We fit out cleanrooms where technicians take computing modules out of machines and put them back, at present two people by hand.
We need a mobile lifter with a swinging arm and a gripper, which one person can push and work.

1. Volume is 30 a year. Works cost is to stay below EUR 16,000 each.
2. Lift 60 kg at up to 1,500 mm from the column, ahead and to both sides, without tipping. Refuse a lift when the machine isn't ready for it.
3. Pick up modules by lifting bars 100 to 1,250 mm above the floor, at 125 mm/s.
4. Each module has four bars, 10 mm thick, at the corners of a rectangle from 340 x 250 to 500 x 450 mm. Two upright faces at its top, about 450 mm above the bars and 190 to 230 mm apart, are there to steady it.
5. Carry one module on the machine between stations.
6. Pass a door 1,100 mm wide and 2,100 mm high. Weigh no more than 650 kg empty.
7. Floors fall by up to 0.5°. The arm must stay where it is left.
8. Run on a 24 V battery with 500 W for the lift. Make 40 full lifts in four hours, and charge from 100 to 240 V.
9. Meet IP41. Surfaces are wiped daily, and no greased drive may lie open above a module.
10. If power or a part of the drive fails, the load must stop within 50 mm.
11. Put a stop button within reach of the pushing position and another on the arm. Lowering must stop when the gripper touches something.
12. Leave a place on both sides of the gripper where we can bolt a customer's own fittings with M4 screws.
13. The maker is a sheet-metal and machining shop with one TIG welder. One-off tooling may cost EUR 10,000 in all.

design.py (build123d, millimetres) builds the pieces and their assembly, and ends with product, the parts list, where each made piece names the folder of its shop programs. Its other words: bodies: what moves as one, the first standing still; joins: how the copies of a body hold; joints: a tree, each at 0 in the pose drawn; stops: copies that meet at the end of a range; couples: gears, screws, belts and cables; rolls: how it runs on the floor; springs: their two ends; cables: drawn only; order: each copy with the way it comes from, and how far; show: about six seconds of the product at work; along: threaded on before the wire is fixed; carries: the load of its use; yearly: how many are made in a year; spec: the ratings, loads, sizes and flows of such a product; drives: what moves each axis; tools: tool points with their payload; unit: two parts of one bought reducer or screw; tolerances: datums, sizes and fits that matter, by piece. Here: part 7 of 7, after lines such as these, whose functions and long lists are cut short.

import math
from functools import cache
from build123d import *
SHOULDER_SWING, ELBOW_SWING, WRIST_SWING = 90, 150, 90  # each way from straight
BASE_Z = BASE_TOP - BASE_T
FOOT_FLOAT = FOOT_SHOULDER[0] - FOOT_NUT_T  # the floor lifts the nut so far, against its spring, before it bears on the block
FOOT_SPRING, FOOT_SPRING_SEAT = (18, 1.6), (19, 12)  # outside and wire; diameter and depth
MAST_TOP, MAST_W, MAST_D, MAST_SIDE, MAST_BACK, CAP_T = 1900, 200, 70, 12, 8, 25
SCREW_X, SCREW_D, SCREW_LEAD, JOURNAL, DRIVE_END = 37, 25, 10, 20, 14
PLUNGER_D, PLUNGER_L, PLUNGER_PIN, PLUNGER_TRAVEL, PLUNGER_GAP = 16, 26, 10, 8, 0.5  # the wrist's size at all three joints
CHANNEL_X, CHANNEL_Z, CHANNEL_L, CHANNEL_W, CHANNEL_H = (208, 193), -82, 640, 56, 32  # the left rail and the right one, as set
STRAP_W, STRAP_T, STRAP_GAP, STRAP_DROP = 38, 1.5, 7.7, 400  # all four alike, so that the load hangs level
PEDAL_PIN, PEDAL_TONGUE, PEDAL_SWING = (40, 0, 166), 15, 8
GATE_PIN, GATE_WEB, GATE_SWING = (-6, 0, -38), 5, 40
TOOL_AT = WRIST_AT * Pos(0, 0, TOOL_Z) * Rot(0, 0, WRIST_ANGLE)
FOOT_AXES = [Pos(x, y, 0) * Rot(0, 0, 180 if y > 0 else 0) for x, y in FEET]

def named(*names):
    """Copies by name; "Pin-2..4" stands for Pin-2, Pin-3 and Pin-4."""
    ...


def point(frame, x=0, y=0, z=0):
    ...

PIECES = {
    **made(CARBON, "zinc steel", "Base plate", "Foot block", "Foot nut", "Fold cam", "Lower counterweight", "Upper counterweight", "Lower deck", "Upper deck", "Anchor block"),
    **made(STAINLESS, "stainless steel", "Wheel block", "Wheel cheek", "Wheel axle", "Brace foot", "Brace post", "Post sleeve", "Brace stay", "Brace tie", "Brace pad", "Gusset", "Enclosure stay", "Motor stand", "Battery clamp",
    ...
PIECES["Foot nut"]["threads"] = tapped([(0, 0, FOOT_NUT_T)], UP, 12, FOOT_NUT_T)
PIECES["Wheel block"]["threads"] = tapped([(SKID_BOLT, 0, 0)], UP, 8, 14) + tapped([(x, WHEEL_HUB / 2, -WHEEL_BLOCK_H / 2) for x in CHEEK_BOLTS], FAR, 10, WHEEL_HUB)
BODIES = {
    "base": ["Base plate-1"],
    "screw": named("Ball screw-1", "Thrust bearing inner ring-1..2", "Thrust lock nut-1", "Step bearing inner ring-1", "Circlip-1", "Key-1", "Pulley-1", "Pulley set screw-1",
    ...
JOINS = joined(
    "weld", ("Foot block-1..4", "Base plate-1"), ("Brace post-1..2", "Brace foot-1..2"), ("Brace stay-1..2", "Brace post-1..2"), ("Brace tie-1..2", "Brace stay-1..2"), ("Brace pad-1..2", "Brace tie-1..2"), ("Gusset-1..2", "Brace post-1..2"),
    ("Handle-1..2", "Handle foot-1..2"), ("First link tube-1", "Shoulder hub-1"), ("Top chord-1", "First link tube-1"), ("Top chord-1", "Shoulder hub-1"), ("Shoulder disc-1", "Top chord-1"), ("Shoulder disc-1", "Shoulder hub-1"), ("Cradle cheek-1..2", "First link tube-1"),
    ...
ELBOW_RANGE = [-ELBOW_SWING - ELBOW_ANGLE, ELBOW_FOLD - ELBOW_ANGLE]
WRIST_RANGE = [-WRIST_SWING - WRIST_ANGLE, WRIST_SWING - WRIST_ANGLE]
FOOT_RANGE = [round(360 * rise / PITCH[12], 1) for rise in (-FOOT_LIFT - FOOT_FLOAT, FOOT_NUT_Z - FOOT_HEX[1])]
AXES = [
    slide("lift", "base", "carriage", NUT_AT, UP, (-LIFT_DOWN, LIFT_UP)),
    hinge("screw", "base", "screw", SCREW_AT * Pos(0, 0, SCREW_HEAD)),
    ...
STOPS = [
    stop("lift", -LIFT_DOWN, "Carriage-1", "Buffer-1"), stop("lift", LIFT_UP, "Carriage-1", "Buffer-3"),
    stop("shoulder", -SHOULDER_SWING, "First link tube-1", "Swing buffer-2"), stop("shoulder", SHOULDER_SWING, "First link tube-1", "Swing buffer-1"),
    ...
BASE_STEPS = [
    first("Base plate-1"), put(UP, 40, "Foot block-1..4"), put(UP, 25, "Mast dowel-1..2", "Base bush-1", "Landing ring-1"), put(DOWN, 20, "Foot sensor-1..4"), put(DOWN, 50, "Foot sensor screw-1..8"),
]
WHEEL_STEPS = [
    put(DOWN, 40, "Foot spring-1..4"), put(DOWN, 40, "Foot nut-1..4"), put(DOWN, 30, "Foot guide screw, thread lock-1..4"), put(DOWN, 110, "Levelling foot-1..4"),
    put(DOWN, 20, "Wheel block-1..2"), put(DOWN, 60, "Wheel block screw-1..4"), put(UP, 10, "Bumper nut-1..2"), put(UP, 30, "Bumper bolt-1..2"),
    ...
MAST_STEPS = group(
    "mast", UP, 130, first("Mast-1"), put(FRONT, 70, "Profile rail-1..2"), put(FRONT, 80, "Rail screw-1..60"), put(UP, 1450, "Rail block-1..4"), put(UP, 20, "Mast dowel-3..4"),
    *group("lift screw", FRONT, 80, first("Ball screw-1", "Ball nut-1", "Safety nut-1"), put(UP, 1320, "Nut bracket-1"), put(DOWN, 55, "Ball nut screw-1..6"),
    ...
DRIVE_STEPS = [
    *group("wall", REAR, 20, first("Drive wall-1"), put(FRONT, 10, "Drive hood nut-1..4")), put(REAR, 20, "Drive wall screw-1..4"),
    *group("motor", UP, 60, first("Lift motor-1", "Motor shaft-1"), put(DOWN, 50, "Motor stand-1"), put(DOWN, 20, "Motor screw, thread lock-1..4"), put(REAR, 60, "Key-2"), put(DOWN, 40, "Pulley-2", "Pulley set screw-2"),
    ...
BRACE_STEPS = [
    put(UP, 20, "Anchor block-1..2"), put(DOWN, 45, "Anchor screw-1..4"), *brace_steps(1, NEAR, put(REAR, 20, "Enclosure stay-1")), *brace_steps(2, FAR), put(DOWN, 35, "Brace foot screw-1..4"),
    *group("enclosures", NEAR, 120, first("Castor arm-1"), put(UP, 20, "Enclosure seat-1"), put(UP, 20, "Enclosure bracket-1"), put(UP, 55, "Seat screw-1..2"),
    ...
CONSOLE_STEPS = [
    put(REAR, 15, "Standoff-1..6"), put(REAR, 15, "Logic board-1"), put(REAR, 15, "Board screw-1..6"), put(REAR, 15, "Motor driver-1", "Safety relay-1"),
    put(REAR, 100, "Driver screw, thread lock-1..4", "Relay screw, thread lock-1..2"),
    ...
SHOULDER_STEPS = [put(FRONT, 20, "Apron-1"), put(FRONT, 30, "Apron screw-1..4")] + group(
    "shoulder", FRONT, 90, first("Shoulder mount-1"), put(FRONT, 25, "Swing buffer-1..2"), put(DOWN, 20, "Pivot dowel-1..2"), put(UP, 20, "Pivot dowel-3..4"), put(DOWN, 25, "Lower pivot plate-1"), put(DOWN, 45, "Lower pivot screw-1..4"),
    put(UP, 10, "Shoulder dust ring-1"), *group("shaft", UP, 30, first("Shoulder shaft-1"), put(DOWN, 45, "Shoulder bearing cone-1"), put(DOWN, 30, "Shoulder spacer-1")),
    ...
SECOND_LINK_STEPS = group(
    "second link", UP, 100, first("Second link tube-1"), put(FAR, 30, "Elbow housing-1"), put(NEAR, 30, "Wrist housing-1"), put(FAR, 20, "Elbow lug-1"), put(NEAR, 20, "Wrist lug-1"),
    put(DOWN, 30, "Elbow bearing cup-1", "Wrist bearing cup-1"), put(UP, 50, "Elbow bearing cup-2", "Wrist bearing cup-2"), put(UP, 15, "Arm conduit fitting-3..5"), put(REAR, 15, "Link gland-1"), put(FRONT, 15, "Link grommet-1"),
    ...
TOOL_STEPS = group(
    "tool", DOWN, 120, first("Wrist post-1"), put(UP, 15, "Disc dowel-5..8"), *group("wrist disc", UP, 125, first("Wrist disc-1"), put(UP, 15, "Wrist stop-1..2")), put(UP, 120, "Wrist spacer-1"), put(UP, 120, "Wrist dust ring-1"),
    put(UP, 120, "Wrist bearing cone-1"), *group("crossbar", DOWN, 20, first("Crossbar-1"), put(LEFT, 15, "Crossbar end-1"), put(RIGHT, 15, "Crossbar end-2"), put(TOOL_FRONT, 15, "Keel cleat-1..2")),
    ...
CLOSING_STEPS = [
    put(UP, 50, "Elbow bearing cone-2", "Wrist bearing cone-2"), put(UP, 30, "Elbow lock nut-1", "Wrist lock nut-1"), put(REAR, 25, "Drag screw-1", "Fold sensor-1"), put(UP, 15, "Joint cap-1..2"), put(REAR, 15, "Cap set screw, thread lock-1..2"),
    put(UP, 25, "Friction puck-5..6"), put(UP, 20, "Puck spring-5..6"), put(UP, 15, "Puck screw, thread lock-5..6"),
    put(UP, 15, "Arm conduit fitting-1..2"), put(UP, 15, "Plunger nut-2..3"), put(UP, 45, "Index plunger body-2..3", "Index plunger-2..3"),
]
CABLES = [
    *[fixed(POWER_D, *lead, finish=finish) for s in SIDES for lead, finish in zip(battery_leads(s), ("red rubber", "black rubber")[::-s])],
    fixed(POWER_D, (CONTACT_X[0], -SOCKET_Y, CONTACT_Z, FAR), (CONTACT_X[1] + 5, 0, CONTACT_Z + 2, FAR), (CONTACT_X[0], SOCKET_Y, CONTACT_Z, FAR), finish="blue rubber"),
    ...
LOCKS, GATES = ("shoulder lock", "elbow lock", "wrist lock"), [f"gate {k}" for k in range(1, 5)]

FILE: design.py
product = {
    "name": "Mobile smart lifter with swivel arm and strap gripper",
    "yearly": 30,
    "pieces": PIECES,
    "bodies": BODIES,
    "joins": JOINS,
    "joints": AXES,
    "stops": STOPS,
    "springs": [{"copy": f"Foot spring-{k}", "from": [f"foot nut {k}", point(foot, z=BASE_Z - FOOT_FLOAT)], "to": ["base", point(foot, z=BASE_Z + FOOT_SPRING_SEAT[1])]} for k, foot in enumerate(FOOT_AXES, 1)],
    "tolerances": {"together": [["Mast", "Spine"], ["Carriage", "Shoulder mount"]]},
    "couples": [
        {"follows": "screw", "drive": "lift", "ratio": -360 / SCREW_LEAD, "between": ["Ball screw-1", "Ball nut-1"], "unit": True},
        {"follows": "screw", "drive": "lift", "ratio": -360 / SCREW_LEAD, "between": ["Ball screw-1", "Safety nut-1"], "unit": True},
        {"follows": "motor", "drive": "screw", "between": ["Pulley-2", "Pulley-1"], "belt": "Timing belt-1"},
    ],
    "rolls": {"along": [1, 0, 0], "wheels": [["near front wheel", "Front tyre-1"], ["far front wheel", "Front tyre-2"], ["far castor wheel", "Castor wheel-2"]]},
    # 6 N m on a 10 mm lead gives 3200 N; arm and payload ask 1500 N, and the driver's current limit is set to 2200 N.
    # They turn the screw back with 2.2 N m. Its own brake holds 5 N m, and stops it within 30 mm if the belt breaks; the motor's holds 8 N m more through the belt, which pulls 100 N.
    "drives": [{"joint": "lift", "by": ["Lift motor-1", "Motor shaft-1"], "rated": 3200, "peak": 6000, "speed": 125, "brake": True}],
    "tools": [{"on": "Crossbar-1", "at": point(TOOL_AT, z=CHANNEL_Z - STRAP_DROP), "payload_kg": 60}],
    "carries": [{"on": named("Latch hook-1..4"), "newtons": 600}],
    "cables": CABLES,
    "order": BASE_STEPS + MAST_STEPS + DRIVE_STEPS + BRACE_STEPS + WHEEL_STEPS + CONSOLE_STEPS + SHOULDER_STEPS + SECOND_LINK_STEPS + TOOL_STEPS + CLOSING_STEPS,
    "show": [
        {"move": {"roll": -300, "near swivel": 90}, "seconds": 1},
        {"move": {"near pedal": PEDAL_SWING, "far pedal": PEDAL_SWING, **{f"foot nut {k}": round(FOOT_FLOAT, 2) for k in range(1, 5)}, **{f"foot {k}": FOOT_RANGE[0] for k in range(1, 5)}}, "seconds": 0.5},
        {"move": {"lift": -200, "left rail": 30, "right rail": 45, "rear pad": 40, **{gate: GATE_SWING for gate in GATES}}, "seconds": 0.9},
        {"move": {gate: 0 for gate in GATES}, "seconds": 0.2},
        {"move": {"lift": 700}, "seconds": 1.2},
        {"move": {lock: PLUNGER_TRAVEL for lock in LOCKS}, "seconds": 0.2},
        {"move": {"wrist": WRIST_RANGE[0]}, "seconds": 0.4},  # the tool is turned to its end before the arm is folded
        {"move": {"shoulder": -SHOULDER_SWING, "elbow": ELBOW_RANGE[1]}, "seconds": 1.2},
        {"move": {lock: 0 for lock in LOCKS}, "seconds": 0.2},
        {"move": {"lift": 50}, "seconds": 1},
    ],
    "spec": {"size": [None, None, MAST_TOP], "grams": 540000, "volts": 24, "watts": 500, "ip": 41},
}
